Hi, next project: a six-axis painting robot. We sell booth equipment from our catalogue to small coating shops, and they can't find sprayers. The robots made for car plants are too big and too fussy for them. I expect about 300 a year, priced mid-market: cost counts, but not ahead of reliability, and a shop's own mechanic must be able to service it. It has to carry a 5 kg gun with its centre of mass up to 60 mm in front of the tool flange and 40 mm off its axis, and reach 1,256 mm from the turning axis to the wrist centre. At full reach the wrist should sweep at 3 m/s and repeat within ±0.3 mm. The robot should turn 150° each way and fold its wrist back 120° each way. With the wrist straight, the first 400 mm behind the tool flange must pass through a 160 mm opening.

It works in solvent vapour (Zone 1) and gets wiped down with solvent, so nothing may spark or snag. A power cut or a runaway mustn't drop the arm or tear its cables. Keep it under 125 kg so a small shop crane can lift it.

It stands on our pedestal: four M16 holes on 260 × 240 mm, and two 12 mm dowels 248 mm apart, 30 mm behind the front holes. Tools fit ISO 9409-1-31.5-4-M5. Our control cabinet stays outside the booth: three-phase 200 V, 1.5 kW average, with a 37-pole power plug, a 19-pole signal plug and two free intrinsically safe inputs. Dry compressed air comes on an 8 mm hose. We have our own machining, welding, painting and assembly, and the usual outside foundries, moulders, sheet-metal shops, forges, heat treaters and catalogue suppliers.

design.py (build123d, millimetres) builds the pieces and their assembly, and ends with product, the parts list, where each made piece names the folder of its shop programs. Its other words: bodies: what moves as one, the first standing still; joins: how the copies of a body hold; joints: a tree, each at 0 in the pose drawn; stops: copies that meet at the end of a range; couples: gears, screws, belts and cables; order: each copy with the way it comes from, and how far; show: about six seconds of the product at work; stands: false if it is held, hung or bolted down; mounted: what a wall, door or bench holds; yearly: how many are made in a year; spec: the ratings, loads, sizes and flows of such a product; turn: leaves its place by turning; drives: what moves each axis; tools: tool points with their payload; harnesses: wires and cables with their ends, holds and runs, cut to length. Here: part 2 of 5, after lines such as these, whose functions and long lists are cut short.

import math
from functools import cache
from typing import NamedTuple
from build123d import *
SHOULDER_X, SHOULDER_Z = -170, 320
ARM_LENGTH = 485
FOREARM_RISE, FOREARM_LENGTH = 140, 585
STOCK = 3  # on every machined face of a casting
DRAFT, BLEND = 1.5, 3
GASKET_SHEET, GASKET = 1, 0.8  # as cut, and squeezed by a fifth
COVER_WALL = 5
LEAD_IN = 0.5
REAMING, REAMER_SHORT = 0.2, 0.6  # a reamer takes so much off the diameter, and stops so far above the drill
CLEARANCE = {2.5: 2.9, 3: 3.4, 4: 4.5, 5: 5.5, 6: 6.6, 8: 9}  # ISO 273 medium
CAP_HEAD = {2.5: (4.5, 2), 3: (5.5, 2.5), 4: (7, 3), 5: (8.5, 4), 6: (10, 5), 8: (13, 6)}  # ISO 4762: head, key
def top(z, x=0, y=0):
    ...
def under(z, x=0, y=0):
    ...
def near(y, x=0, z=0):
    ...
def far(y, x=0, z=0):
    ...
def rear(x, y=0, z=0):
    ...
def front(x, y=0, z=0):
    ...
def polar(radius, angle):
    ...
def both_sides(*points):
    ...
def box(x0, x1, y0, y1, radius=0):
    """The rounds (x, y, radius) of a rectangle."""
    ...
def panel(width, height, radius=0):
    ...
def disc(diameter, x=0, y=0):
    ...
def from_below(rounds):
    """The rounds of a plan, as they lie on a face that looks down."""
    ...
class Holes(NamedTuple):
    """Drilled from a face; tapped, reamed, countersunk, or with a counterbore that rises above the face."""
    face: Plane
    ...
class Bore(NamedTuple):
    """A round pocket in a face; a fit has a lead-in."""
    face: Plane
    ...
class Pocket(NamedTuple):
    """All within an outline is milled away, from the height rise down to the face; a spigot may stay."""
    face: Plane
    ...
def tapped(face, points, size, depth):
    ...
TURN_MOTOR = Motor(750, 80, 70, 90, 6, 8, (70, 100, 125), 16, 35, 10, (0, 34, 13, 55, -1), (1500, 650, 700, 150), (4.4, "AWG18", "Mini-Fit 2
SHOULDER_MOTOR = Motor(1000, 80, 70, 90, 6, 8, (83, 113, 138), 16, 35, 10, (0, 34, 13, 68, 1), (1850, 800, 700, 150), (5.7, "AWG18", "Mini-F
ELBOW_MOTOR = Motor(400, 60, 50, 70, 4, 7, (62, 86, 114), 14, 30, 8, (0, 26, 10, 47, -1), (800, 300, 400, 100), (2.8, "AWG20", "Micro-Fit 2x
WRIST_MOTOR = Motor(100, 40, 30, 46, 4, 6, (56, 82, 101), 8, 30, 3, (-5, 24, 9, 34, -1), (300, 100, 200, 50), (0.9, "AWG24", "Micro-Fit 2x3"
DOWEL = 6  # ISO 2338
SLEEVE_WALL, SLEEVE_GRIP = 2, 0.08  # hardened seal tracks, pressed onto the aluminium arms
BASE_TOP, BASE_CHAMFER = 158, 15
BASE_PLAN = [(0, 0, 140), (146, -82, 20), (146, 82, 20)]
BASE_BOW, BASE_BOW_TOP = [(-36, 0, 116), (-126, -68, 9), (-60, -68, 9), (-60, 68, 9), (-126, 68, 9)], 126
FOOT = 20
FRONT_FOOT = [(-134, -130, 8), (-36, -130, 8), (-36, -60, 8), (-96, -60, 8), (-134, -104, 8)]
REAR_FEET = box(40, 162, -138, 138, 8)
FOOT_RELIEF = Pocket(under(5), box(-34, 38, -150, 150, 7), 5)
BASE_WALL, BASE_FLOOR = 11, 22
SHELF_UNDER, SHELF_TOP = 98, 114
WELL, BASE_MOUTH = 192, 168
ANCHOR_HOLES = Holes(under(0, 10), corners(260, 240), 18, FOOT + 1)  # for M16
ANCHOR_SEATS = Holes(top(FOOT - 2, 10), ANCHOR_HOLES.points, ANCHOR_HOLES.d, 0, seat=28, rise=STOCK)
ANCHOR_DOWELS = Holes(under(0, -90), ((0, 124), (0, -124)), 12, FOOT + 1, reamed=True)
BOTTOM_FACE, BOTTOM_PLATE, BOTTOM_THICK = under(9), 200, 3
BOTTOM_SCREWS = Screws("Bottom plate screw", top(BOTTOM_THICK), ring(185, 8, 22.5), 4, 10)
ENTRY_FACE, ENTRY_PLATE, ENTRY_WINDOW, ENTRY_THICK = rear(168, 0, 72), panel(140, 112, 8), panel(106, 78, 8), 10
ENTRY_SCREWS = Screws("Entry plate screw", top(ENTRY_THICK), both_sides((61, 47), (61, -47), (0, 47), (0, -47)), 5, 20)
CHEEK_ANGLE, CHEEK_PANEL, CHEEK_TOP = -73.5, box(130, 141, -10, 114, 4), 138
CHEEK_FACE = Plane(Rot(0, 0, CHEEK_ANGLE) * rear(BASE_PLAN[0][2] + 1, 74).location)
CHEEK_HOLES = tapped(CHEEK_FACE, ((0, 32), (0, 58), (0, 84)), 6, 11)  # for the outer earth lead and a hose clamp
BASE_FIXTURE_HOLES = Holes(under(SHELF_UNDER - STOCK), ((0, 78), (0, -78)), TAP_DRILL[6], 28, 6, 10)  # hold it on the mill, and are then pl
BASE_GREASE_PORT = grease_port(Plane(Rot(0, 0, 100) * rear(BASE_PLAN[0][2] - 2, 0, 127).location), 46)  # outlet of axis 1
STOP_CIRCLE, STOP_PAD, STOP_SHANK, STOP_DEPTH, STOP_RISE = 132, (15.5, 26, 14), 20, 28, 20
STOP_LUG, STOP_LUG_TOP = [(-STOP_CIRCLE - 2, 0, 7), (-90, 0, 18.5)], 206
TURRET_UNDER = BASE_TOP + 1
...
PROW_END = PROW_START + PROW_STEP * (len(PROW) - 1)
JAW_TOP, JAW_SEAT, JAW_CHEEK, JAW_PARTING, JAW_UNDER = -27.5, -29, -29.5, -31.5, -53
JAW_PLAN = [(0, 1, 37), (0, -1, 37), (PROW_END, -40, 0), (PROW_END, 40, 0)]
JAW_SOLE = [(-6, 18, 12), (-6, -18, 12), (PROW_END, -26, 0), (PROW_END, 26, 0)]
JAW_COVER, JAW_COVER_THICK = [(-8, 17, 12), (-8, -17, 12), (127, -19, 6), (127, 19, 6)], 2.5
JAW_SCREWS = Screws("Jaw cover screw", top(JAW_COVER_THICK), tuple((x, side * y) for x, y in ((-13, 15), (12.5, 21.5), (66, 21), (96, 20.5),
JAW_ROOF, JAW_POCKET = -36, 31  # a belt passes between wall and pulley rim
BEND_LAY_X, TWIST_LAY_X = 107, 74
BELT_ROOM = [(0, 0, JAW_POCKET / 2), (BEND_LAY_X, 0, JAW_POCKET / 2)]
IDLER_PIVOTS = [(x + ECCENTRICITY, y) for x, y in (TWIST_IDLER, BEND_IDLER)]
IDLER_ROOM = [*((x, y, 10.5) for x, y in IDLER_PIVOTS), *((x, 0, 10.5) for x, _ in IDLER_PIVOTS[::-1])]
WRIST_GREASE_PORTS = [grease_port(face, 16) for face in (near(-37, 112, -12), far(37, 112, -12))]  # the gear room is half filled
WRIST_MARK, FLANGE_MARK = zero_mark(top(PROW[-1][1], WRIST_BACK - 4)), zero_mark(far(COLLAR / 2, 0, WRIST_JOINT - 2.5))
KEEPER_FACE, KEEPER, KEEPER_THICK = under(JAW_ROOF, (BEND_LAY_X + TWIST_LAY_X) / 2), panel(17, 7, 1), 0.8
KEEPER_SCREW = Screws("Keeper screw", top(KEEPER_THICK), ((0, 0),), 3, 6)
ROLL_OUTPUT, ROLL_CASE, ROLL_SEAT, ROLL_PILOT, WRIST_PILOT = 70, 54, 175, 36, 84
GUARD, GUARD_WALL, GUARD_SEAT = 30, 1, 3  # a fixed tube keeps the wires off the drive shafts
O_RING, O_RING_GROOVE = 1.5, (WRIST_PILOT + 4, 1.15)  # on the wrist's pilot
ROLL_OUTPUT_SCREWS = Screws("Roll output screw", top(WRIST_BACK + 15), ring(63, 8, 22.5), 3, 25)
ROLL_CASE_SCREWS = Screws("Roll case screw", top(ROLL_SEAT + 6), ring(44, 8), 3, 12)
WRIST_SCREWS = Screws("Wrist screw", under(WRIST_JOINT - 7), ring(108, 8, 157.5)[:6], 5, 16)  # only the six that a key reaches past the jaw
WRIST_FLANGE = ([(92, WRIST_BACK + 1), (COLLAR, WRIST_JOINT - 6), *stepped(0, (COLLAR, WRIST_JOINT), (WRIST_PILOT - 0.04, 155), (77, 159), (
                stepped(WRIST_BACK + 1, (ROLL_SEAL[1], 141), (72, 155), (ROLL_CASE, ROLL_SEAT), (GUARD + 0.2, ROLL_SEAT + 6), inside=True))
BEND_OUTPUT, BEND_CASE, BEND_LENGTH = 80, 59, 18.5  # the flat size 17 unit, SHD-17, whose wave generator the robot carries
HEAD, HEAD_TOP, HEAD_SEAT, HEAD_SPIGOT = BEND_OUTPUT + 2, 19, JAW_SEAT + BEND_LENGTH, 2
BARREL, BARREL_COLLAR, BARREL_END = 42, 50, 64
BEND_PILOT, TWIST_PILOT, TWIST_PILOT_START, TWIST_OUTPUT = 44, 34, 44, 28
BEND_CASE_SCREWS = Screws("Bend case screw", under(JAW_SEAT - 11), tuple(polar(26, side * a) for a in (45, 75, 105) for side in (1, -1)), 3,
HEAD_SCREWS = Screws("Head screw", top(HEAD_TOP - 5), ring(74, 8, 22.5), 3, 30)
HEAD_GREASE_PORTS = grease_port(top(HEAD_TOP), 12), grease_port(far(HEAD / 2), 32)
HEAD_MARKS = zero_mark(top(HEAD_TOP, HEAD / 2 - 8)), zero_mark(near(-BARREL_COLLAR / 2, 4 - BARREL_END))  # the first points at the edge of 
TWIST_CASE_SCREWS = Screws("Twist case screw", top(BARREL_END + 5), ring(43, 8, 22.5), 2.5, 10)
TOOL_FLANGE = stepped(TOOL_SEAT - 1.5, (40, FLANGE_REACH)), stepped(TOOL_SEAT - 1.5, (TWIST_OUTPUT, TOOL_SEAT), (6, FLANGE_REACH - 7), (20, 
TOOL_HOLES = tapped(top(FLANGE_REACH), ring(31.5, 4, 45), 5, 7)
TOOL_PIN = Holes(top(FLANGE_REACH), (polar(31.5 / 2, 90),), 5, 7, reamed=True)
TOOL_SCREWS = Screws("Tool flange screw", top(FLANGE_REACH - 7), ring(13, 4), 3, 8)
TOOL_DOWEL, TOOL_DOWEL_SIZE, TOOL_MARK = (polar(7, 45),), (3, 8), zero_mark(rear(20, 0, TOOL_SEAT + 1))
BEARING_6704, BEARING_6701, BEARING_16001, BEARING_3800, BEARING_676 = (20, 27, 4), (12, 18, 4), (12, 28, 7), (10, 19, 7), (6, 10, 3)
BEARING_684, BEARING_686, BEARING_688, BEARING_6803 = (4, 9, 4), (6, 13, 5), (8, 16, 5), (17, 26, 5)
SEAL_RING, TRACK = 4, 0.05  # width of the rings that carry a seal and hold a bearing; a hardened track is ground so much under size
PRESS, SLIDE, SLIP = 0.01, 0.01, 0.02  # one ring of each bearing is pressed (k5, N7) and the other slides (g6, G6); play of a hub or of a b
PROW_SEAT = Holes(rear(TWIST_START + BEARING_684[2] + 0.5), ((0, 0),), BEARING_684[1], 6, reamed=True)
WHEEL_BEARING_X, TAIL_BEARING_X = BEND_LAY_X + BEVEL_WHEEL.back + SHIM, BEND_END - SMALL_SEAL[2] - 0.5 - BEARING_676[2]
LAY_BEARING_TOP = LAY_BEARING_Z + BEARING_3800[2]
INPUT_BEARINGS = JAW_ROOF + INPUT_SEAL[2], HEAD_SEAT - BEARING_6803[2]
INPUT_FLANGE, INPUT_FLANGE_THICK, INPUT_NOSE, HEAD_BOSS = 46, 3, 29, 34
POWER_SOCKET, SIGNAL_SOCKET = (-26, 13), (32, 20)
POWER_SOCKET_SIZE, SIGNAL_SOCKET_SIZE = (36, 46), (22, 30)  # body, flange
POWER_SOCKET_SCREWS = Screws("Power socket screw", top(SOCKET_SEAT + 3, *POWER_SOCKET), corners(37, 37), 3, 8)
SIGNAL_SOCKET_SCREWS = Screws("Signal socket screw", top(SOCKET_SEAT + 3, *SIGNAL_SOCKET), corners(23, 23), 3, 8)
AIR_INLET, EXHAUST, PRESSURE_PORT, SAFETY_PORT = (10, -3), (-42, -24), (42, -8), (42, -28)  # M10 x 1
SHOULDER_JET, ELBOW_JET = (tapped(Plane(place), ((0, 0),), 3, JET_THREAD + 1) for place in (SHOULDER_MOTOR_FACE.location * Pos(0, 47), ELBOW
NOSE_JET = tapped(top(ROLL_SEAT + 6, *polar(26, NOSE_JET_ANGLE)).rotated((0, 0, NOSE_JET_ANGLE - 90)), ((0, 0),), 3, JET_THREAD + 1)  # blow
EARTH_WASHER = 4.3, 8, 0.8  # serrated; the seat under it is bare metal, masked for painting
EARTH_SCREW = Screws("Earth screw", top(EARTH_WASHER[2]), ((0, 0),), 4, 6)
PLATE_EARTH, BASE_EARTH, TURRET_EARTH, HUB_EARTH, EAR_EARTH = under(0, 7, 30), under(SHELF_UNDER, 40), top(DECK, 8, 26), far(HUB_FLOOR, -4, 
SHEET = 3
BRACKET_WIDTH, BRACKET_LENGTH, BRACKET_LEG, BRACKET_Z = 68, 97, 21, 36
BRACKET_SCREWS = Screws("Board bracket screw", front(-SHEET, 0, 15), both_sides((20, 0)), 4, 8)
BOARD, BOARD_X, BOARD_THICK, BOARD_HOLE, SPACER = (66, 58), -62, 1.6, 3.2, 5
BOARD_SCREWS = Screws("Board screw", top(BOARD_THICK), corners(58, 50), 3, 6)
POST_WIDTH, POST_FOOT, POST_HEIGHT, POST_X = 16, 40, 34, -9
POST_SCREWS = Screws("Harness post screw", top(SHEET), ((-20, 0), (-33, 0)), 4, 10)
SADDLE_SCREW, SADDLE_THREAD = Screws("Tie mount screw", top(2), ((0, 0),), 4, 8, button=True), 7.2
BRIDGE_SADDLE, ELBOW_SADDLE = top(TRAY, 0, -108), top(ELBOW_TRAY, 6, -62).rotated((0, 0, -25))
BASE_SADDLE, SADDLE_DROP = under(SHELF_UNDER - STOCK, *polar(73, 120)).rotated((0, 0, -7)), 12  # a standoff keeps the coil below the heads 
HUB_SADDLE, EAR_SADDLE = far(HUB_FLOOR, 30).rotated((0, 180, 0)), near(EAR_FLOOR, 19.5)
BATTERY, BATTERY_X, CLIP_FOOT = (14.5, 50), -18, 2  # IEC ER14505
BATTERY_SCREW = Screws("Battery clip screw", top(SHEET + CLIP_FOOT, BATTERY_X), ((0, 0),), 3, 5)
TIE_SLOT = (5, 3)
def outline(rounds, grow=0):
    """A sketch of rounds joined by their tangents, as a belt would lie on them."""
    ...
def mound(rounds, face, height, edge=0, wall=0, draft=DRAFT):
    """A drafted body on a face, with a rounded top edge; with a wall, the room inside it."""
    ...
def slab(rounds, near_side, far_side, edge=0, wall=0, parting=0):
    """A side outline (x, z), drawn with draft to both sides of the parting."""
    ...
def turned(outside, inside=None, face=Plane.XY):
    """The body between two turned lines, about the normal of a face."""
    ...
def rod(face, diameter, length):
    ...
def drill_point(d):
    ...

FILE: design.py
def cutters(feature):
    """What a machined feature takes away."""
    if isinstance(feature, Bore):
        face, d, depth, fit, rise = feature
        mouth = [(d, -LEAD_IN), (d + 2 * LEAD_IN, 0)] if fit else [(d, rise)]
        return [turned([(d, -depth), *mouth], face=face)]
    if isinstance(feature, Pocket):
        with BuildPart() as pocket:
            extrude(feature.face * outline(feature.rounds), feature.rise)
            if feature.spigot:
                d, height = feature.spigot, feature.spigot_height
                add(turned([(d, 0), (d, height - LEAD_IN), (d - 2 * LEAD_IN, height)], face=feature.face), mode=Mode.SUBTRACT)
        return [pocket.part]
    face, points, d, depth, thread, thread_depth, seat, rise, reamed, sink = feature
    drill = d - REAMING * reamed
    line = [(0, -depth - drill_point(drill)), (drill, -depth)]
    if reamed:
        line += [(drill, REAMER_SHORT - depth), (d, REAMER_SHORT - depth)]
    if thread:
        line += [(d, -thread_depth), (thread, -thread_depth)]
    line += [(d, (d - sink) / 2), (sink, 0)] if sink else [(thread or d, 0), *([(seat, 0), (seat, rise)] if seat else [])]
    hole = turned(list(dict.fromkeys(line)), [(0, rise)])
    return [face.location * Pos(x, y) * hole for x, y in points]


def saddle_hole(face):
    return tapped(face, SADDLE_SCREW.points, SADDLE_SCREW.size, SADDLE_THREAD)


def earth_hole(face):
    return EARTH_SCREW.on(face).threads(EARTH_WASHER[2])


def sleeve_seat(face, diameter, sleeve):
    """A face with the spigot that takes a wear sleeve."""
    track, length = sleeve
    return Pocket(face, disc(diameter), length + 1, track - 2 * SLEEVE_WALL + SLEEVE_GRIP, length)


def machine(*features):
    """Cuts pockets, bores and holes into the part that is being built."""
    for feature in features:
        add(cutters(feature), mode=Mode.SUBTRACT)


def blend(casting, bodies, radius):
    """Joins bodies to the casting that is being built, with a fillet where they meet."""
    add(bodies)
    if radius:
        fillet(casting.edges(Select.NEW), radius)


def flute(cover, wall=0):
    """Cuts the grooves in which a cover's screws lie; with a wall, the ribs that they make inside."""
    screws = cover.screws
    floor = -2 * STOCK if wall else screws.face.origin.Z + 1.5
    mouth = CAP_HEAD[screws.size][0] / 2 + 1.2 + 0.8 * wall + cover.height * math.tan(math.radians(1))
    for (x, y), angle in zip(screws.points, cover.flutes):
        dx, dy = polar(20, angle)
        groove = mound([(x, y, mouth), (x + dx, y + dy, mouth + cover.flare)], top(-cover.height - 1), cover.height + 1 - floor, draft=1)
        add(groove.mirror(Plane.XY), mode=Mode.SUBTRACT)


def bevel(casting, plane, wall):
    """Takes a corner off the cover that is being built, or off the room inside it."""
    split(bisect_by=plane.offset(-wall), keep=Keep.BOTTOM)
    if not wall:
        fillet(casting.faces().filter_by(plane).edges(), 2 * BLEND)


def dome(rounds, height, edge, wall=0):
    """A cover's body over its joint face, with stock under the rim."""
    return mound(rounds, top(-STOCK), height + STOCK, edge, wall)


def finish_cover(shape, cover, *reliefs):
    """Hollows a cover, faces its rim and drills it."""
    with BuildPart() as piece:
        add(shape())
        add(shape(COVER_WALL), mode=Mode.SUBTRACT)
        split(bisect_by=Plane.XY)
        machine(cover.screws.holes(cover.screws.face.origin.Z, sunk=2), *reliefs)
    return piece.part


def cut_gasket(cover, pads=(), holes=()):
    """The gasket under a cover's rim; pads widen it, and may have holes for further screws."""
    with BuildPart() as gasket:
        with BuildSketch():
            add(outline(cover.rounds, -0.5))
            add(outline(cover.rounds, -COVER_WALL), mode=Mode.SUBTRACT)
            for (x, y), angle in zip(cover.screws.points, cover.flutes):
                dx, dy = polar(10, angle)
                add(outline([(x, y, cover.screws.size + 1.5), (x + dx, y + dy, cover.screws.size + 1.5)]))
            for pad in pads:
                add(outline(pad))
            add(outline(cover.rounds, -0.5), mode=Mode.INTERSECT)
            with Locations(*cover.screws.points, *holes):
                Circle(CLEARANCE[cover.screws.size] / 2, mode=Mode.SUBTRACT)
        extrude(amount=GASKET_SHEET)
    return gasket.part


def cut_plate(rounds, thickness, screws, *windows):
    """A flat cover or its gasket."""
    with BuildPart() as plate:
        with BuildSketch():
            add(outline(rounds))
            for window in windows:
                add(outline(window), mode=Mode.SUBTRACT)
            with Locations(*screws.points):
                Circle(CLEARANCE[screws.size] / 2, mode=Mode.SUBTRACT)
        extrude(amount=thickness)
    return plate.part


def flush_cover(rounds, thickness, screws):
    with BuildPart() as cover:
        extrude(outline(rounds), thickness)
        machine(screws.holes(thickness))
    return cover.part


# Base and turret
@cache
def base_shape():
    with BuildPart() as base:
        add(mound(BASE_PLAN, top(-STOCK), BASE_TOP + STOCK - 1, draft=1))
        chamfer(base.edges().group_by(Axis.Z)[-1], BASE_CHAMFER)
        foot = mound(FRONT_FOOT, top(-STOCK), FOOT + STOCK, 3)
        blend(base, [foot, foot.mirror(Plane.XZ)], BLEND)
        blend(base, mound(REAR_FEET, top(-STOCK), FOOT + STOCK, 3), BLEND)
        add([mound(BASE_BOW, top(-STOCK), BASE_BOW_TOP + STOCK, 5), mound(box(140, ENTRY_FACE.origin.X + 5, -74, 74, 4), top(-STOCK), 134, draft=1)])
        cheek = mound(CHEEK_PANEL, top(-STOCK), CHEEK_TOP + STOCK, draft=1).rotate(Axis.Z, CHEEK_ANGLE)
        add([cheek, cheek.mirror(Plane.XZ)])
        add(mound([(0, 0, TURRET / 2), (STOP_CIRCLE, 0, 16)], top(BASE_TOP - 2), STOCK + 2))
    return base.part


@cache
def base_room():
    with BuildPart() as room:
        add(mound(BASE_PLAN, top(BASE_FLOOR), SHELF_UNDER - STOCK - BASE_FLOOR + BASE_WALL, BASE_WALL + 5, BASE_WALL, draft=1))
        fillet(room.edges().group_by(Axis.Z)[0], 5)
        add(mound(box(110, 153, -66, 66, 10), top(60), 62, 6))
        add(mound(ENTRY_WINDOW, ENTRY_FACE.offset(-30), 40, draft=0))
        add(mound(box(-10, 10, 0, 110), CHEEK_FACE.offset(-19), 12, draft=0), mode=Mode.SUBTRACT)
        add(mound(box(150, 165, -72, 72, 4), top(BASE_FLOOR - 1), 10, 2), mode=Mode.SUBTRACT)
        add(rod(top(-STOCK), BASE_MOUTH, 40))
        add(turned([(28, 80), (28, SHELF_TOP + 7), (WELL - 8, SHELF_TOP + 7), (WELL, SHELF_TOP + 11), (WELL, BASE_TOP + STOCK)]))
    return room.part


BASE_BELOW = [Pocket(under(0), panel(400, 320)), Bore(under(0), BOTTOM_PLATE + 2, BOTTOM_FACE.origin.Z), FOOT_RELIEF, Bore(under(SHELF_UNDER - STOCK), 132, STOCK, False, 1),
              Bore(under(SHELF_UNDER), *TUBE_SEAL[1:]), BOTTOM_SCREWS.over_gasket(BOTTOM_FACE), earth_hole(BASE_EARTH), ANCHOR_HOLES, ANCHOR_DOWELS]
BASE_ABOVE = [Pocket(top(BASE_TOP), panel(300, 250)), Bore(top(BASE_TOP), TURN_SEAL[1], TURN_SEAL[2]), Bore(top(SHELF_TOP + 7), TURN_CARRIER + 4, STOCK, False, 1),
              Bore(top(SHELF_TOP + 4), TURN_CARRIER, 4), Bore(top(SHELF_TOP), TUBE_SEAL[0] + 3, SHELF_TOP - SHELF_UNDER - TUBE_SEAL[2] + 1, False),
              Holes(top(SHELF_TOP), TURN_CARRIER_SCREWS.points, CLEARANCE[8], SHELF_TOP - SHELF_UNDER + 1), Holes(top(SHELF_TOP), TURN_DOWEL, DOWEL, 9, reamed=True),
              Bore(top(BASE_TOP, STOP_CIRCLE), STOP_SHANK, STOP_DEPTH), ANCHOR_SEATS]
BASE_BEHIND = [Pocket(ENTRY_FACE, panel(160, 160)), ENTRY_SCREWS.over_gasket(ENTRY_FACE)]


def make_base():
    with BuildPart() as base:
        add(base_shape())
        add(base_room(), mode=Mode.SUBTRACT)
        machine(*BASE_BELOW, *BASE_ABOVE, *BASE_BEHIND, CHEEK_HOLES, BASE_FIXTURE_HOLES, BASE_GREASE_PORT, BASE_MARK, saddle_hole(BASE_SADDLE))
    return base.part


def column(wall=0):
    """The turret's round column, flat and thick-walled where it carries the shoulder's buffer and the cable bridge."""
    floor = DECK - 5 if wall else TURRET_UNDER - STOCK
    with BuildPart() as body:
        add(mound(disc(TURRET - 2 * wall - (2 if wall else 0)), top(floor), TURRET_RIM + STOCK - floor, draft=1))
        if wall:
            fillet(body.edges().group_by(Axis.Z)[0], 3)
        for flat in box(-200, TURRET_FRONT + 2.5 * wall, -200, 200, 10), box(-200, 200, TURRET_FAR + STOCK - 2.5 * wall, 200, 10):
            add(mound(flat, top(-TURRET_RIM - STOCK), TURRET_RIM + STOCK - TURRET_LEDGE, 3, draft=1).mirror(Plane.XY), mode=Mode.SUBTRACT)
    return body.part


@cache
def turret_shape():
    with BuildPart() as turret:
        add(column())
        add(mound(disc(DRUM - 1), near(DRUM_INNER - 1, SHOULDER_X, SHOULDER_Z), DRUM_INNER - 1 - DRUM_NEAR + STOCK))
        add(rod(SHOULDER_FACE.offset(-2), SHOULDER_REDUCER.case + 2, STOCK + 2))
        add(mound(NECK, near(DRUM_INNER - 3), 50, 8))
        add(mound(STOP_LUG, top(TURRET_UNDER - STOCK), STOP_LUG_TOP - TURRET_UNDER + STOCK, 3, draft=1))
    return turret.part


@cache
def turret_room():
    with BuildPart() as room:
        add(column(TURRET_WALL))
        for (x, y), angle in zip(LID.screws.points, LID.flutes):
            dx, dy = polar(12, angle)
            add(mound([(x, y, 7), (x + dx, y + dy, 9)], top(-TURRET_RIM - STOCK), 22, 4).mirror(Plane.XY), mode=Mode.SUBTRACT)
        add(mound([(*polar(radius, NIPPLE_ANGLE), 9) for radius in (GREASE_RIB, TURRET / 2)], top(DECK - 6), TURRET_RIM + STOCK - DECK + 6, draft=1), mode=Mode.SUBTRACT)
        add(mound([(-40, 0, 12), (24, -36, 6), (120, -36, 6), (120, 36, 6), (24, 36, 6)], top(DECK - 6), 6 + STOCK), mode=Mode.SUBTRACT)
        add(turned([(TURN_PILOT - 8, TURRET_UNDER - STOCK), (TURN_PILOT - 8, 169), (92, 169), (92, 187), (30, 187), (30, DECK + 10)]))
        add(mound(disc(DRUM_ROOM), far(DRUM_NEAR - STOCK, SHOULDER_X, SHOULDER_Z), 45, 4))
        add(mound([(-138, 254, 19), (-50, 254, 19)], near(-52), 30, 6))
        add(rod(Plane(BRIDGE_FACE.location * Pos(0, -BRIDGE_LENGTH, -25)), BRIDGE_PORT, 35))
    return room.part


TURRET_BELOW = [Pocket(under(TURRET_UNDER), panel(290, 250)), Bore(under(TURRET_UNDER), TURN_PILOT, 13), Bore(under(TURRET_UNDER + 13), 100, 18, False),
                Bore(under(GEAR_ROOF), TUBE_FLANGE, TUBE_SEAT - GEAR_ROOF), Bore(under(TUBE_SEAT), TUBE_BORE + 2 * STOCK, 19, False), TURN_CASE_SCREWS.threads(TURN_FLANGE),
                Pocket(under(BASE_TOP + STOP_RISE), box(-160, -TURRET / 2 - 1, -30, 30, 11), STOP_RISE + STOCK)]
TURRET_ABOVE = [Pocket(top(TURRET_RIM), box(TURRET_FRONT - 2, 140, -140, 100, 11), STOCK + 1),
                Pocket(top(DECK), [(-41, 0, 15), (24, -33, 11), (91, -30, 11), (91, 30, 11), (24, 33, 11)], STOCK + 1),
                Bore(TURN_MOTOR_FACE, TURN_MOTOR.pilot, 4), Bore(TURN_MOTOR_FACE.offset(-4), TURN_SHAFT_SEAL[1], TURN_SEAL_DEPTH - 4),
                Bore(TURN_MOTOR_FACE.offset(-TURN_SEAL_DEPTH), TURN_SHAFT_SEAL[0] + 2, 42 - TURN_SEAL_DEPTH, False),
                POST_SCREWS.on(top(DECK, POST_X)).threads(SHEET), LID.screws.over_gasket(top(TURRET_RIM)),
                REAR_BUFFER_SCREWS.on(REAR_BUFFER_SEAT).over_gasket(top(TURRET_RIM))]
DECK_HOLES = TURN_MOTOR_SCREWS.threads(TURN_MOTOR.flange), earth_hole(TURRET_EARTH), TUBE_SCREWS.on(TUBE_FACE).threads(TUBE_FLANGE_THICK)
TURRET_BEYOND = [Pocket(far(TURRET_FAR), box(-110, 100, TURRET_LEDGE + 3, 310, 11)), Pocket(SHOULDER_FACE, disc(SHOULDER_REDUCER.case + 6), STOCK + 1),
                 Bore(SHOULDER_FACE, SHOULDER_REDUCER.pilot, 4.5), SHOULDER_REDUCER.case_screws.on(SHOULDER_FACE).threads(SHOULDER_REDUCER.case_length), SHOULDER_INLET_MOUTH,
                 BRIDGE_TRAY_SCREWS.on(BRIDGE_FACE).threads(TRAY - 4), Holes(BRIDGE_FACE, BRIDGE_DOWELS, DOWEL, 11, reamed=True)]
TURRET_BEFORE = [Pocket(near(DRUM_NEAR, SHOULDER_X, SHOULDER_Z), disc(DRUM + 4), STOCK + 1), Bore(SHOULDER_MOTOR_FACE.offset(4), 108, 4, False, 1),
                 Bore(SHOULDER_MOTOR_FACE, SHOULDER_MOTOR.pilot, 3), Bore(SHOULDER_MOTOR_FACE.offset(-3), SHOULDER_SHAFT_SEAL[1], 8),
                 SHOULDER_MOTOR_SCREWS.through(SHOULDER_MOTOR.flange, 14 + STOCK), SHOULDER_COVER.screws.over_gasket(near(DRUM_NEAR, SHOULDER_X, SHOULDER_Z))]
TURRET_WALL_HOLES = GREASE_DROP, NIPPLE_PORT, TURRET_GREASE_PORT, SHOULDER_INLET, BUFFER_SCREWS.on(BUFFER_FACE).threads(BUFFER_FOOT), SHOULDER_JET, *TURRET_MARKS


def make_turret():
    with BuildPart() as turret:
        add(turret_shape())
        add(turret_room(), mode=Mode.SUBTRACT)
        machine(*TURRET_BELOW, *TURRET_ABOVE, *TURRET_BEYOND, *TURRET_BEFORE, *DECK_HOLES, TURRET_FIXTURE_HOLES, *TURRET_WALL_HOLES)
    return turret.part


# Lower arm
def beam(wall=0):
    """The box beam, set back beside the turret's cheek and hollowed round the upper arm's ear."""
    with BuildPart() as body:
        add(slab([(x - math.copysign(wall, x), z, 0) for x, z, _ in BEAM], wall - BEAM_SIDE, BEAM_SIDE - wall, BEAM_EDGE - wall))
        add(mound([(-x, z + wall, 0) for x, z, _ in RELIEF[::-1]], far(-BEAM_SIDE - 1), BEAM_SIDE + 1 + HUB_NEAR + 1 + wall, 3), mode=Mode.SUBTRACT)
        add(mound(disc(KNUCKLE + 10 + 2 * wall), far(-BEAM_SIDE - 1, 0, ARM_LENGTH), BEAM_SIDE + (60 if wall else 1)), mode=Mode.SUBTRACT)
    return body.part


def stop_rib():
    """Runs from the beam round the front of the hub, and ends in the lug that lands on the buffer."""
    with BuildPart() as rib:
        add(slab(disc(STOP_RIB), -STOP_RIB_SIDE, STOP_RIB_SIDE, BLEND))
        for plane in Pos(-SHOULDER_X, 0, -SHOULDER_Z) * BUFFER_FACE.offset(BUFFER_THICK + 10).location, under(0).location:
            split(bisect_by=Plane(Rot(0, SHOULDER_STOP, 0) * plane))
        split(bisect_by=front(0))
        add(slab(HAMMER, BUFFER_Y - HAMMER_WIDTH / 2, BUFFER_Y + HAMMER_WIDTH / 2, 2).rotate(Axis.Y, SHOULDER_STOP))
    return rib.part

def buffer_notches(wall, floor):
    """What the beam's top corners, or those of its core, give up to the elbow's buffers."""
    return [mound(stop.handed(box(55, 140, -40, stop.thickness + wall)), stop.in_beam.offset(-BEAM_SIDE - 1), BEAM_SIDE + 1 + floor).mirror(Plane.XZ) for stop in ELBOW_STOPS]


def heel_cut(face, rounds):
    """The heel is milled to its middle from either side."""
    return Pocket(face((HEEL_NEAR + HEEL_FAR) / 2).offset(-1).rotated((0, -SHOULDER_REAR_STOP, 0)), rounds, BEAM_SIDE)


@cache
def lower_arm_shape():
    with BuildPart() as arm:
        add(beam())
        blend(arm, slab(disc(DRUM), HUB_NEAR - STOCK, HUB_FAR + STOCK), BLEND)
        add(mound(disc(BRIDGE_SEAL[0] + 2 * STOCK), far(HUB_FAR), SHOULDER_SLEEVE[1] + STOCK))
        blend(arm, mound(RIDGE, far(0), HUB_FAR - 2, 18), BLEND)
        blend(arm, mound(KEYHOLE, far(0, 0, ARM_LENGTH), KNUCKLE_FAR + STOCK), BLEND)
        add([mound(LOBE_BOSS, near(-30, 0, ARM_LENGTH), -30 - LOBE_NEAR + STOCK), stop_rib()])
        blend(arm, mound([(x, y, r + 1) for x, y, r in ACCESS_COVER], ACCESS_FACE.offset(-16), 16 + STOCK), BLEND)
        blend(arm, [mound(PAD, far(ARM_PAD_FACE - 10, 0, z), 10 + STOCK) for z in PADS], BLEND)
        add(slab(HEEL, HEEL_NEAR, HEEL_FAR, 2).rotate(Axis.Y, -SHOULDER_REAR_STOP))
        add(buffer_notches(-STOCK, 0), mode=Mode.SUBTRACT)
    return arm.part


@cache
def lower_arm_room():
    with BuildPart() as room:
        add(beam(ARM_WALL))
        add(mound(RIDGE, far(0), HUB_FAR - 2, 18, ARM_WALL))
        add(rod(near(HUB_FLOOR + STOCK), DRUM - 10, 100), mode=Mode.SUBTRACT)
        add([mound(PAD, near(BEAM_SIDE, 0, z), 12, 3) for z in PADS], mode=Mode.SUBTRACT)
        add(mound(ACCESS_COVER, near(BEAM_SIDE, 0, ACCESS_FACE.origin.Z), 9, 2), mode=Mode.SUBTRACT)
        add([mound(disc(28), face.offset(-7), 9, draft=20) for face in BEAM_SADDLES], mode=Mode.SUBTRACT)
        add(buffer_notches(SEAT_WALL, LUG_PLAY + ARM_WALL), mode=Mode.SUBTRACT)
        add(mound(HEEL_BACKING, near(BEAM_SIDE), 2 * BEAM_SIDE).rotate(Axis.Y, -SHOULDER_REAR_STOP), mode=Mode.SUBTRACT)
        add(mound(disc(DRUM - 20), far(HUB_FLOOR + STOCK), 20, 4))
        add(rod(far(HUB_FLOOR + 10), HUB_MOUTH, 34))
        add(mound(ACCESS_WINDOW, ACCESS_FACE.offset(-20), 20 + STOCK, draft=0))
        add(mound([(x, y, r - 13) for x, y, r in KEYHOLE], near(KNUCKLE_FAR + STOCK, 0, ARM_LENGTH), 43, 4))
        add(rod(far(LOBE_NEAR - STOCK, 0, ARM_LENGTH - PORT_DROP), PORT, 60))
        add(rod(far(20, 0, ARM_LENGTH - PORT_DROP + 3), PORT - 2, 34))
    return room.part


def lower_arm_bells():
    """The cast pockets in which the two reducers lie."""
    return [mound(disc(HUB_BELL), far(HUB_NEAR - STOCK), HUB_SEAT - 4 - HUB_NEAR + STOCK, 3),
            mound(disc(ELBOW_REDUCER.case - 2), far(0, 0, ARM_LENGTH), ELBOW_SEAT - STOCK, 3)]


BUFFER_SEATS = [Pocket(stop.in_beam.offset(-LUG_PLAY), stop.handed(box(63, 114, -22, stop.thickness, 8.5)), BEAM_SIDE + 2 * LUG_PLAY) for stop in ELBOW_STOPS]
SEAT_HOLES = [ELBOW_BUFFER_SCREWS.on(stop.seat).threads(THIN_BUFFER_FOOT) for stop in ELBOW_STOPS]
ARM_BEYOND = [Pocket(far(KNUCKLE_FAR, 0, ARM_LENGTH), box(-70, 70, -120, 70)), Pocket(far(HUB_FAR + SHOULDER_SLEEVE[1]), disc(150)),
              sleeve_seat(far(HUB_FAR), DRUM + 4, SHOULDER_SLEEVE), Pocket(far(ARM_PAD_FACE), box(-60, 60, 140, 368, 11), STOCK + 1),
              Bore(far(HUB_FLOOR + STOCK), 112, STOCK, False, 1), SHOULDER_REDUCER.output_screws.on(far(DRUM_INNER - WASHER)).holes(19),
              Bore(ELBOW_MOTOR_FACE.offset(6), 84, 6, False, 1), Bore(ELBOW_MOTOR_FACE, ELBOW_MOTOR.pilot, 3), Bore(ELBOW_MOTOR_FACE.offset(-3), ELBOW_SHAFT_SEAL[1], 13),
              ELBOW_MOTOR_SCREWS.threads(ELBOW_MOTOR.flange), MOTOR_COVER.screws.over_gasket(far(KNUCKLE_FAR, 0, ARM_LENGTH)),
              ACCESS_SCREWS.over_gasket(ACCESS_FACE), earth_hole(HUB_EARTH),
              tapped(far(ARM_PAD_FACE), both_sides(*((26, z) for z in PADS)), 6, 10), saddle_hole(HUB_SADDLE), *(Pocket(face, disc(28), STOCK) for face in BEAM_SADDLES),
              heel_cut(far, [(-x, z, r) for x, z, r in HEEL_CUT[::-1]])]
BEAM_HOLES = [saddle_hole(face) for face in BEAM_SADDLES]
ARM_BEFORE = [Pocket(ELBOW_TRAY_FACE, box(-50, 50, -130, -50)), Pocket(near(HUB_NEAR), disc(DRUM + 4), STOCK + 1), Bore(near(HUB_NEAR), SHOULDER_SEAL[1], SHOULDER_SEAL[2]),
              Bore(near(HUB_SEAT - 4), SHOULDER_REDUCER.output, 4), Holes(near(HUB_SEAT), ((-SHOULDER_REDUCER.dowel[0][0], 0),), DOWEL, 9, reamed=True),
              Bore(near(0, 0, ARM_LENGTH), ELBOW_REDUCER.case + 3, ELBOW_SEAT, False, 1), Bore(ELBOW_FACE, ELBOW_REDUCER.pilot, 4.5), ELBOW_INLET_MOUTH,
              ELBOW_REDUCER.case_screws.on(ELBOW_FACE).threads(ELBOW_REDUCER.case_length), ELBOW_TRAY_SCREWS.on(ELBOW_TRAY_FACE).threads(ELBOW_TRAY - 4),
              Holes(ELBOW_TRAY_FACE, ELBOW_TRAY_DOWELS, DOWEL, 11, reamed=True), *BUFFER_SEATS, heel_cut(near, HEEL_CUT)]


def make_lower_arm():
    with BuildPart() as arm:
        add(lower_arm_shape())
        add([lower_arm_room(), *lower_arm_bells()], mode=Mode.SUBTRACT)
        machine(*ARM_BEYOND, *ARM_BEFORE, SHOULDER_OUTLET, ELBOW_INLET, *BEAM_HOLES, *SEAT_HOLES, ELBOW_JET, *ARM_MARKS)
    return arm.part


# Upper arm
@cache
def upper_arm_shape():
    with BuildPart() as arm:
        add(slab(TUBE, -TUBE_SIDE, TUBE_SIDE, TUBE_EDGE))
        blend(arm, slab(HUMP, -38, 38, 30), BLEND)
        blend(arm, slab(TOP_RIB, -22, 22, 10), 2 * BLEND)
        blend(arm, slab(KEEL, -20, 20, 7), BLEND)
        recess = mound(NAME_PANEL, near(TUBE_SIDE + 1), 3, draft=30)
        add([recess, recess.mirror(Plane.XZ)], mode=Mode.SUBTRACT)
        add(slab(GEAR_BOX, -GEAR_BOX_SIDE, GEAR_BOX_SIDE, 9))
        notch = mound(box(HATCH_X - 16, HATCH_X + 14, LINE + 3, LINE + 20, 3), near(GEAR_BOX_SIDE + 1), 6, draft=10)
        add([notch, notch.mirror(Plane.XZ)], mode=Mode.SUBTRACT)
        add([mound([(x, y, r + 1) for x, y, r in HATCH], face.offset(-4), 4) for face in HATCH_FACES])
        add(turned([(WRIST_PILOT - 5, -STOCK), (COLLAR, 1 - STOCK), (COLLAR, COLLAR_LENGTH - 6), (COLLAR - 6, COLLAR_LENGTH), (70, COLLAR_LENGTH + 8)], face=rear(NOSE, 0, LINE)))
        add(slab(box(NOSE + 1, NOSE + 15, LINE + 40, LINE + 66, 6), -10, 10, 5))
        add(mound(HOUSING_NEAR, near(0), HOUSING_SIDE - 1, HOUSING_EDGE))
        add(mound(HOUSING_FAR, near(0), HOUSING_SIDE - 1, HOUSING_EDGE).mirror(Plane.XZ))
        add(turned([(TAIL_COLLAR - 12, -18), (TAIL_COLLAR, -8), (TAIL_COLLAR, STOCK - 0.5), (TAIL_WINDOW, STOCK)], face=TAIL_FACE))
        add(mound(disc(ELBOW_TRAY_SEAL[0] + 2 * STOCK), near(2 - HOUSING_SIDE), 11 + STOCK))
        blend(arm, [mound(stop.handed([(58, -stop.lug_root, STOCK), *LUG_FRONT]), stop.in_ear, LUG_WIDTH, 1.5) for stop in ELBOW_STOPS], BLEND)
    return arm.part


@cache
def upper_arm_room():
    with BuildPart() as room:
        add(slab(box(NOSE + 20, -70, LINE - 46, LINE + 32), ARM_WALL + 1 - TUBE_SIDE, TUBE_SIDE - ARM_WALL - 1, TUBE_EDGE - ARM_WALL))
        add(slab(box(NOSE + 22, -342, LINE - 43, LINE + 16, 8), -39, 39, 6))
        add(slab([(NOSE + 24, LINE, 0), (-327, LINE, 0), (-354, LINE + 24, 26), (NOSE + 24, LINE + 50, 0)], -30, 30, 23))
        add(turned([(WRIST_PILOT - 5, -STOCK), (WRIST_PILOT - 5, 12), (68, 18), (68, 40)], face=rear(NOSE, 0, LINE)))
        add(slab([(min(x, 0), z, r) for x, z, r in HOUSING_FAR], 1 - HOUSING_SIDE, HOUSING_SIDE - 1, HOUSING_EDGE, ARM_WALL))
        add(turned([(TAIL_WINDOW - 8, -28), (TAIL_WINDOW, -20), (TAIL_WINDOW, STOCK)], face=TAIL_FACE))
        for (x, y), radius in [*((point, PILLAR_ROUND / 2 - 1) for point in PILLAR_POINTS), *((point, 5) for point in REAR_COVER.screws.points)]:
            add(mound([(-x, y, radius), (-1.5 * x, 1.5 * y, radius + 2)], front(TAIL + STOCK + 1, 0, LINE), 21, 0), mode=Mode.SUBTRACT)
        add(mound(EAR_CHANNEL, near(EAR_FLOOR - STOCK), 20, 6))
        add(rod(near(EAR_FLOOR - 10), EAR_MOUTH, 33))
    return room.part


def upper_arm_bell():
    """The cast pocket in which the elbow's reducer lies."""
    return mound(disc(ELBOW_REDUCER.case - 2), near(0), 19, 3) + mound(disc(20), near(0), -EAR_JACK.face.origin.Y, 2)


LUG_FACES = [Pocket(stop.in_ear.offset(-1), stop.handed(LUG_CUT), HOUSING_SIDE) for stop in ELBOW_STOPS]
LUG_TIPS = [Pocket(Plane(stop.in_ear.location * Pos(LUG_TIP, 0, -1) * Rot(0, 0, 45 * stop.side)), stop.handed(LUG_TIP_CUT), HOUSING_SIDE) for stop in ELBOW_STOPS]
UPPER_BEFORE = [Pocket(near(-HOUSING_SIDE - ELBOW_SLEEVE[1]), disc(110)), sleeve_seat(near(-HOUSING_SIDE), 134, ELBOW_SLEEVE),
                Pocket(near(EAR_FLOOR), disc(EAR_MOUTH - 1), STOCK + 1, JACK_BOSS, STOCK), ELBOW_REDUCER.output_screws.on(near(ELBOW_SEAT + WASHER)).holes(19),
                saddle_hole(EAR_SADDLE), earth_hole(EAR_EARTH), *LUG_FACES, *LUG_TIPS]
UPPER_BEYOND = [Pocket(far(EAR_INNER), disc(EAR_FACING), 3), Bore(far(EAR_INNER), ELBOW_SEAL[1], ELBOW_SEAL[2]),
                Bore(far(EAR_INNER - ELBOW_SEAL[2]), ELBOW_REDUCER.case + 3, 14, False), Bore(far(4 - ELBOW_SEAT), ELBOW_REDUCER.output, 4),
                Holes(far(-ELBOW_SEAT), ((-ELBOW_REDUCER.dowel[0][0], 0),), DOWEL, 9, reamed=True)]
HATCH_HOLES = [holes for face in HATCH_FACES for holes in (Holes(face, ((0, 0),), HATCH_PORT, 15), HATCH_SCREWS.over_gasket(face))]
UPPER_BEHIND = [Pocket(TAIL_FACE, disc(TAIL_COLLAR + 4), STOCK + 1), tapped(TAIL_FACE, PILLAR_POINTS, 5, 12)]
TAIL_HOLES = REAR_COVER.screws.over_gasket(TAIL_FACE)
UPPER_AHEAD = [Pocket(front(NOSE, 0, LINE), disc(COLLAR + 4)), Bore(front(NOSE, 0, LINE), *O_RING_GROOVE, False), Bore(front(NOSE + O_RING_GROOVE[1], 0, LINE), WRIST_PILOT, 5),
               WRIST_SCREWS.on(rear(-FOREARM_LENGTH, 0, LINE)).threads(7)]


def make_upper_arm():
    with BuildPart() as arm:
        add(upper_arm_shape())
        add([upper_arm_room(), upper_arm_bell()], mode=Mode.SUBTRACT)
        machine(*UPPER_BEFORE, *UPPER_BEYOND, *UPPER_BEHIND, *UPPER_AHEAD, *HATCH_HOLES, TAIL_HOLES, EAR_JACK, ELBOW_OUTLET, HUMP_PORT, EAR_MARK)
    return arm.part


# Wrist
@cache
def wrist_body_shape():
    with BuildPart() as body:
        for k, (half, height) in enumerate(PROW):
            with BuildSketch(rear(PROW_START + k * PROW_STEP)):
                with BuildLine():
                    foot = half + 0.9
                    side = [(foot, JAW_PARTING), (0.98 * half + 0.45, JAW_PARTING / 2), (0.94 * half, 0), (0.72 * half, 0.55 * height), (0.36 * half, 0.9 * height)]
                    Spline(*side, (0, height), *((-y, z) for y, z in side[::-1]), tangents=((-0.05, 1), (-0.05, -1)))
                    Line((-foot, JAW_PARTING), (foot, JAW_PARTING))
                make_face()
        loft()
        add([mound(JAW_PLAN, top(JAW_PARTING), JAW_CHEEK - JAW_PARTING), mound(box(0, 100, -20, 20), top(JAW_PARTING + 1), JAW_TOP - JAW_PARTING - 1, draft=20)])
        loft([top(JAW_PARTING) * outline(JAW_PLAN), top(JAW_UNDER - STOCK) * outline(JAW_SOLE)], ruled=True)
        add(mound(disc(BEND_CASE + 9), top(JAW_CHEEK - 1), STOCK + JAW_TOP - JAW_CHEEK))
        for side in (1, -1):
            split(bisect_by=front(PROW_END - 0.1, 0, JAW_PARTING).rotated((0, side * 1.2, 0)))
        add(mound(box(PROW_START - 5, PROW_START + 1, -9, 9), top(-20), 20 - JAW_TOP, draft=1.2).mirror(Plane.XY), mode=Mode.SUBTRACT)
    return body.part


@cache
def wrist_body_room():
    with BuildPart() as room:
        add(mound([(TWIST_LAY_X + 7, 0, 12), (112, -14, 12), (112, 14, 12)], top(-20), 50, 8, draft=4))
        add([rod(rear(115), 22, PROW_END - 115), mound(disc(22), top(-20, TWIST_LAY_X), 13, 2), rod(rear(TWIST_LAY_X + 4), 29, 20), rod(PROW_SEAT.face, 13, 15)])
        add([rod(top(JAW_UNDER - STOCK, x), 13, 39) for x in (BEND_LAY_X, TWIST_LAY_X)])
        add(mound([(0, 0, JAW_POCKET / 2 - STOCK), (BEND_LAY_X, 0, JAW_POCKET / 2 - STOCK)], top(JAW_UNDER - STOCK), JAW_ROOF - JAW_UNDER, 3))
    return room.part


WRIST_BELOW = [Pocket(under(JAW_UNDER), box(-50, 150, -50, 50)), Pocket(under(JAW_ROOF), BELT_ROOM, JAW_ROOF - JAW_UNDER),
               Pocket(under(JAW_ROOF), from_below(IDLER_ROOM), JAW_ROOF - JAW_UNDER),
               *(Bore(under(JAW_ROOF, x), BEARING_3800[1] + SLIP, LAY_BEARING_TOP - JAW_ROOF) for x in (BEND_LAY_X, TWIST_LAY_X)),
               *(Bore(under(LAY_BEARING_TOP, x), 17.6, 7, False) for x in (BEND_LAY_X, TWIST_LAY_X)),
               BEND_CASE_SCREWS.holes(15, sunk=13), KEEPER_SCREW.on(KEEPER_FACE).threads(KEEPER_THICK), JAW_SCREWS.over_gasket(under(JAW_UNDER)),
               tapped(under(JAW_ROOF), tuple((x, -y) for x, y in IDLER_PIVOTS), 3, 5.5)]
WRIST_ABOVE = [Pocket(top(JAW_TOP), disc(HEAD + 4), 50), Bore(top(JAW_TOP), BEND_CASE, JAW_TOP - JAW_SEAT), Bore(top(JAW_SEAT), INPUT_FLANGE, INPUT_FLANGE_THICK),
               Bore(top(JAW_SEAT - INPUT_FLANGE_THICK), INPUT_NOSE + 1, 5, False)]
WRIST_BEHIND = [Pocket(rear(WRIST_BACK + 2), disc(130)), Pocket(rear(WRIST_BACK), disc(130), 2, ROLL_PILOT - 0.04, 2),
                Bore(rear(WRIST_BACK + 2), BEARING_16001[1] + SLIDE, BEARING_16001[2] + SEAL_RING), Bore(rear(WHEEL_BEARING_X), 26, 6, False), PROW_SEAT,
                ROLL_OUTPUT_SCREWS.on(rear(0)).threads(15)]


def make_wrist_body():
    with BuildPart() as body:
        add(wrist_body_shape())
        add(wrist_body_room(), mode=Mode.SUBTRACT)
        machine(*WRIST_BELOW, *WRIST_ABOVE, *WRIST_BEHIND, *WRIST_GREASE_PORTS, WRIST_MARK)
    return body.part


@cache
def head_shape():
    with BuildPart() as head:
        add(mound(disc(HEAD), top(0), HEAD_TOP, 5))
        add(mound(disc(HEAD), under(0), STOCK - INPUT_BEARINGS[1]))
        add(turned([(BARREL - 12, 18), (BARREL, 30), (BARREL, BARREL_END - 14), (BARREL_COLLAR, BARREL_END - 10), (BARREL_COLLAR, BARREL_END + 2), (20, BARREL_END + STOCK)], face=front(0)))
    return head.part


BOSS_FACE, BOSS_HEIGHT = under(INPUT_BEARINGS[1]), BEARING_6803[2] - HEAD_SPIGOT
HEAD_BELOW = [Pocket(BOSS_FACE, disc(HEAD + 1), 9), Pocket(under(HEAD_SEAT - HEAD_SPIGOT), disc(HEAD + 1), BOSS_HEIGHT, HEAD_BOSS, BOSS_HEIGHT),
              Pocket(under(HEAD_SEAT), disc(HEAD + 1), HEAD_SPIGOT, BEND_PILOT - 0.04, HEAD_SPIGOT), Bore(BOSS_FACE, BEARING_6803[1] + SLIDE, BEARING_6803[2] + 0.1),
              Bore(under(HEAD_SEAT), BEARING_6803[1] - 2, 21.5, False), Holes(under(HEAD_SEAT), HEAD_SCREWS.points, CLEARANCE[3], 31)]
HEAD_AHEAD = [Pocket(front(-BARREL_END), disc(BARREL_COLLAR + 4)), Bore(front(-BARREL_END), TWIST_PILOT, BARREL_END - TWIST_PILOT_START),
              Bore(front(-TWIST_PILOT_START), 19, TWIST_PILOT_START - 8.5, False), TWIST_CASE_SCREWS.on(front(0)).threads(5)]
HEAD_ABOVE = [HEAD_SCREWS.holes(1, sunk=6)._replace(seat=8.5)]


def make_head():
    with BuildPart() as head:
        add(head_shape())
        machine(*HEAD_BELOW, *HEAD_AHEAD, *HEAD_ABOVE, *HEAD_GREASE_PORTS, *HEAD_MARKS)
    return head.part


WRIST_FLANGE_HOLES = WRIST_SCREWS.holes(8, sunk=7), ROLL_CASE_SCREWS.holes(7)


def make_wrist_flange():
    with BuildPart() as flange:
        add(turned(*WRIST_FLANGE))
        machine(*WRIST_FLANGE_HOLES, NOSE_JET, FLANGE_MARK)
    return flange.part


TOOL_FLANGE_HOLES = TOOL_HOLES, TOOL_PIN, TOOL_SCREWS.holes(4), Holes(TOOL_SCREWS.face, TOOL_DOWEL, TOOL_DOWEL_SIZE[0], 4.5, reamed=True)


def make_tool_flange():
    with BuildPart() as flange:
        add(turned(*TOOL_FLANGE))
        machine(*TOOL_FLANGE_HOLES, TOOL_MARK)
    return flange.part


# Cast covers
@cache
def turret_lid_shape(wall=0):
    with BuildPart() as lid:
        add(dome(LID_PLAN, LID_LEDGE, 8, wall))
        blend(lid, dome(LID_CROWN, LID.height, LID.edge, wall), 0 if wall else BLEND)
        bevel(lid, LID_BEVEL, wall)
        flute(LID, wall)
        floor, grow = (-2 * STOCK, wall) if wall else (LID_SEAT + STOCK, -2)
        add(mound([(x, y, r + grow) for x, y, r in LID_NOTCH], top(-LID_LEDGE - 1), LID_LEDGE + 1 - floor, BLEND).mirror(Plane.XY), mode=Mode.SUBTRACT)
    return lid.part


@cache
def shoulder_cover_shape(wall=0):
    with BuildPart() as cover:
        add(dome(*SHOULDER_COVER[:3], wall))
        blend(cover, mound(HOOD, top(2 * wall - STOCK), HOOD_HEIGHT + STOCK - 2 * wall, 8, wall), 0 if wall else BLEND)
        flute(SHOULDER_COVER, wall)
    return cover.part


@cache
def bridge_cover_shape(wall=0):
    with BuildPart() as cover:
        add([dome(*BRIDGE[:3], wall), dome(BRIDGE_PANEL, BRIDGE.height + BRIDGE_PANEL_RISE, 4, wall)])
        flute(BRIDGE, wall)
    return cover.part


@cache
def elbow_cover_shape(wall=0):
    with BuildPart() as cover:
        add(dome(*ELBOW_COVER[:3], wall))
        flute(ELBOW_COVER, wall)
    return cover.part


@cache
def elbow_motor_cover_shape(wall=0):
    with BuildPart() as cover:
        add(dome(MOTOR_COVER.rounds, 32, 14, wall))
        blend(cover, [dome(disc(diameter), height, MOTOR_COVER.edge, wall) for diameter, height in MOTOR_COVER_TIERS], 0 if wall else BLEND)
        flute(MOTOR_COVER, wall)
    return cover.part


@cache
def rear_cover_shape(wall=0):
    with BuildPart() as cover:
        add(dome(*REAR_COVER[:3], wall))
        bevel(cover, REAR_BEVEL, wall)
        flute(REAR_COVER, wall)
    return cover.part


LID_ABOVE = [Pocket(top(LID_SEAT), LID_NOTCH, LID_LEDGE)]
LID_BELOW = [Holes(under(0), tuple((x, -y) for x, y in REAR_BUFFER_POINTS), CLEARANCE[REAR_BUFFER_SCREWS.size], LID_SEAT + STOCK + 1)]


def make_turret_lid():
    return finish_cover(turret_lid_shape, LID, *LID_ABOVE, *LID_BELOW)


def make_shoulder_cover():
    return finish_cover(shoulder_cover_shape, SHOULDER_COVER)


def make_bridge_cover():
    return finish_cover(bridge_cover_shape, BRIDGE)


def make_elbow_cover():
    return finish_cover(elbow_cover_shape, ELBOW_COVER)


def make_elbow_motor_cover():
    return finish_cover(elbow_motor_cover_shape, MOTOR_COVER)


def make_rear_cover():
    return finish_cover(rear_cover_shape, REAR_COVER, REAR_RELIEF)

# Cable trays and motor carrier
BRIDGE_TRAY_FRONT = [Bore(top(TRAY, 0, -BRIDGE_LENGTH), BRIDGE_PORT, TRAY + 0.5), BRIDGE_TRAY_SCREWS.holes(0, sunk=4), saddle_hole(BRIDGE_SADDLE)]
BRIDGE_TRAY_HOLES = [BRIDGE_TRAY_SCREWS.holes(TRAY - 3), BRIDGE.screws.on(top(TRAY + GASKET)).through(6 + GASKET, TRAY)]
BRIDGE_TRAY_BACK = [Bore(under(0), BRIDGE_SEAL[1], BRIDGE_SEAL[2]), Bore(under(BRIDGE_SEAL[2]), BRIDGE_SEAL[0] + 2, 3.5, False), Bore(under(0, 0, -BRIDGE_LENGTH), BRIDGE_PORT_SEAT, GASKET, False),
                    Holes(under(0), tuple((x, -y) for x, y in BRIDGE_DOWELS), DOWEL, 7, reamed=True)]
ELBOW_TRAY_FRONT = [Bore(top(ELBOW_TRAY, 0, -PORT_DROP), PORT, ELBOW_TRAY + 1), ELBOW_TRAY_SCREWS.holes(ELBOW_TRAY - 3, sunk=4),
                    ELBOW_COVER.screws.on(top(ELBOW_TRAY + GASKET)).through(6 + GASKET, ELBOW_TRAY), saddle_hole(ELBOW_SADDLE)]
ELBOW_TRAY_BACK = [Bore(under(0), ELBOW_TRAY_SEAL[1], ELBOW_TRAY_SEAL[2]), Bore(under(ELBOW_TRAY_SEAL[2]), ELBOW_TRAY_SEAL[0] + 2, 4.5, False),
                   Pocket(under(GASKET), from_below(ELBOW_PORT_SEAT), GASKET), Holes(under(0), tuple((x, -y) for x, y in ELBOW_TRAY_DOWELS), DOWEL, 7, reamed=True)]
CARRIER_PLAN = [(*polar(math.hypot(x, y), angle + math.degrees(math.atan2(y, x))), r) for angle in MOTOR_ANGLES
                for x, y, r in [(*polar(50, -60), PILLAR_ROUND / 2), (38, -26.5, 5), (20.5, -17, -4.5), (20.5, 17, -4.5), (38, 26.5, 5)]]
CARRIER_BACK = [Bore(under(0), GUARD + 0.2, GUARD_SEAT, False), Bore(under(GUARD_SEAT), BEARING_6704[1] + SLIDE, CARRIER - GUARD_SEAT + 0.5),
                Holes(under(0), PILLAR_POINTS, CLEARANCE[5], CARRIER + 1), tapped(NOZZLE_FACE, ((0, 0),), 5, CARRIER + 2)]
CARRIER_FRONT = [SLOT_SCREWS.on(seat).through(MOTOR_PLATE, CARRIER) for seat in MOTOR_SEATS]


def make_bridge_tray():
    with BuildPart() as tray:
        extrude(outline(BRIDGE.rounds), TRAY)
        machine(*BRIDGE_TRAY_BACK, *BRIDGE_TRAY_FRONT, *BRIDGE_TRAY_HOLES)
    return tray.part


def make_elbow_tray():
    with BuildPart() as tray:
        extrude(outline(KEYHOLE), ELBOW_TRAY)
        machine(*ELBOW_TRAY_BACK, *ELBOW_TRAY_FRONT)
    return tray.part


def make_motor_carrier():
    with BuildPart() as carrier:
        extrude(outline(CARRIER_PLAN), CARRIER)
        machine(*CARRIER_BACK, *CARRIER_FRONT)
    return carrier.part


# Plates, brackets and gaskets
MOTOR_PLATE_PLAN = [(-16.3, -16.3, 4.2), (-12, -27, 5.5), (-2, -27, 5.5), (12, -27, -5), (16.3, -16.3, 4.2),
                    (16.3, 16.3, 4.2), (12, 27, -5), (-2, 27, 5.5), (-12, 27, 5.5), (-16.3, 16.3, 4.2)]
MOTOR_PLATE_HOLES = [WRIST_MOTOR_SCREWS.through(WRIST_MOTOR.flange, MOTOR_PLATE)]
ENTRY_INNER = ENTRY_FACE.offset(GASKET)
BRACKET_FACE = top(BRACKET_Z, ENTRY_INNER.origin.X)
ENTRY_HOLES = [ENTRY_SCREWS.holes(ENTRY_THICK + 1), POWER_SOCKET_SCREWS.threads(3 + GASKET), SIGNAL_SOCKET_SCREWS.threads(3 + GASKET), earth_hole(PLATE_EARTH),
               BRACKET_SCREWS.on(Plane(ENTRY_INNER.location.inverse() * BRACKET_FACE.location)).threads(SHEET),
               Holes(top(ENTRY_THICK), (AIR_INLET, EXHAUST, PRESSURE_PORT, SAFETY_PORT), 9, ENTRY_THICK + 4, 10, ENTRY_THICK + 2)]
BRACKET_HOLES = [BATTERY_SCREW.through(CLIP_FOOT, SHEET), Holes(top(SHEET, BOARD_X), BOARD_SCREWS.points, 4.2, SHEET + 1)]
POST_TIE = POST_HEIGHT - 8


def make_motor_plate():
    with BuildPart() as plate:
        with BuildSketch():
            add(outline(MOTOR_PLATE_PLAN))
            Circle(WRIST_MOTOR.pilot / 2 + 0.15, mode=Mode.SUBTRACT)
            with Locations(*SLOT_POINTS):
                SlotCenterToCenter(SLOT_TRAVEL, CLEARANCE[4], mode=Mode.SUBTRACT)
        extrude(amount=MOTOR_PLATE)
        machine(*MOTOR_PLATE_HOLES)
    return plate.part


def make_entry_plate():
    with BuildPart() as plate:
        extrude(outline(ENTRY_PLATE), ENTRY_THICK)
        for place, (body, _) in (POWER_SOCKET, POWER_SOCKET_SIZE), (SIGNAL_SOCKET, SIGNAL_SOCKET_SIZE):
            with Locations(place):
                Hole(body / 2 + 0.25)
        machine(*ENTRY_HOLES)
    return plate.part


def angle_strip(foot, height, width):
    """A strip bent square: its foot runs toward -x, its leg stands just in front of x = 0."""
    with BuildPart() as strip:
        section = [(-foot, 0, 0), (-2 * SHEET, 2 * SHEET, 2 * SHEET), (0, height, 0), (-SHEET, height, 0), (-2 * SHEET, 2 * SHEET, -SHEET), (-foot, SHEET, 0)]
        extrude(near(0) * outline(section), width / 2, both=True)
    return strip.part


def make_board_bracket():
    with BuildPart() as bracket:
        add(angle_strip(BRACKET_LENGTH, BRACKET_LEG, BRACKET_WIDTH))
        machine(BRACKET_SCREWS.holes(SHEET), *BRACKET_HOLES)
    return bracket.part


def make_harness_post():
    with BuildPart() as post:
        add(angle_strip(POST_FOOT, POST_HEIGHT, POST_WIDTH))
        with BuildSketch(front(0, 0, POST_TIE)):
            with Locations(*both_sides((POST_WIDTH / 2, 0))):
                Circle(TIE_SLOT[0] / 2)
        extrude(amount=SHEET, mode=Mode.SUBTRACT)
        machine(POST_SCREWS.holes(SHEET))
    return post.part


def make_bottom_plate():
    return cut_plate(disc(BOTTOM_PLATE), BOTTOM_THICK, BOTTOM_SCREWS)


def make_access_cover():
    return flush_cover(ACCESS_COVER, ACCESS_THICK, ACCESS_SCREWS)


def make_hatch():
    return flush_cover(HATCH, HATCH_THICK, HATCH_SCREWS)


def make_jaw_cover():
    return flush_cover(JAW_COVER, JAW_COVER_THICK, JAW_SCREWS)


def make_bearing_keeper():
    return cut_plate(KEEPER, KEEPER_THICK, KEEPER_SCREW)


def make_bottom_gasket():
    return cut_plate(disc(BOTTOM_PLATE), GASKET_SHEET, BOTTOM_SCREWS, disc(BASE_MOUTH + 2))


def make_entry_gasket():
    return cut_plate(ENTRY_PLATE, GASKET_SHEET, ENTRY_SCREWS, ENTRY_WINDOW)


def make_access_gasket():
    return cut_plate(ACCESS_COVER, GASKET_SHEET, ACCESS_SCREWS, ACCESS_WINDOW)


def make_hatch_gasket():
    return cut_plate(HATCH, GASKET_SHEET, HATCH_SCREWS, disc(HATCH_PORT))


def make_jaw_gasket():
    return cut_plate(JAW_COVER, GASKET_SHEET, JAW_SCREWS, BELT_ROOM, from_below(IDLER_ROOM))


def socket_gasket(body, flange, screws):
    return cut_plate(panel(flange, flange, 4), GASKET_SHEET, screws, disc(body + 0.5))


def make_power_socket_gasket():
    return socket_gasket(*POWER_SOCKET_SIZE, POWER_SOCKET_SCREWS)


def make_signal_socket_gasket():
    return socket_gasket(*SIGNAL_SOCKET_SIZE, SIGNAL_SOCKET_SCREWS)


def make_bridge_port_gasket():
    screws_and_dowels = BRIDGE_TRAY_SCREWS._replace(points=(*BRIDGE_TRAY_SCREWS.points, *((x, 0) for x, _ in BRIDGE_DOWELS)))
    return cut_plate(disc(BRIDGE_PORT_SEAT - 4), GASKET_SHEET, screws_and_dowels, disc(BRIDGE_PORT + 4))


def make_elbow_port_gasket():
    screws_and_dowels = ELBOW_TRAY_SCREWS._replace(points=(*ELBOW_TRAY_SCREWS.points, *ELBOW_TRAY_DOWELS))
    return cut_plate([(x, y, r - 1) for x, y, r in ELBOW_PORT_SEAT], GASKET_SHEET, screws_and_dowels, disc(PORT + 3, 0, -PORT_DROP))


def make_lid_gasket():
    return cut_gasket(LID, [LID_GASKET_PAD], REAR_BUFFER_POINTS)


def make_shoulder_gasket():
    return cut_gasket(SHOULDER_COVER)


def make_bridge_gasket():
    return cut_gasket(BRIDGE)


def make_elbow_gasket():
    return cut_gasket(ELBOW_COVER)


def make_elbow_motor_gasket():
    return cut_gasket(MOTOR_COVER)


def make_rear_gasket():
    return cut_gasket(REAR_COVER)


def make_encoder_board():
    with BuildPart() as board:
        with BuildSketch():
            Rectangle(*BOARD)
            with Locations(*BOARD_SCREWS.points):
                Circle(BOARD_HOLE / 2, mode=Mode.SUBTRACT)
        extrude(amount=BOARD_THICK)
    return board.part
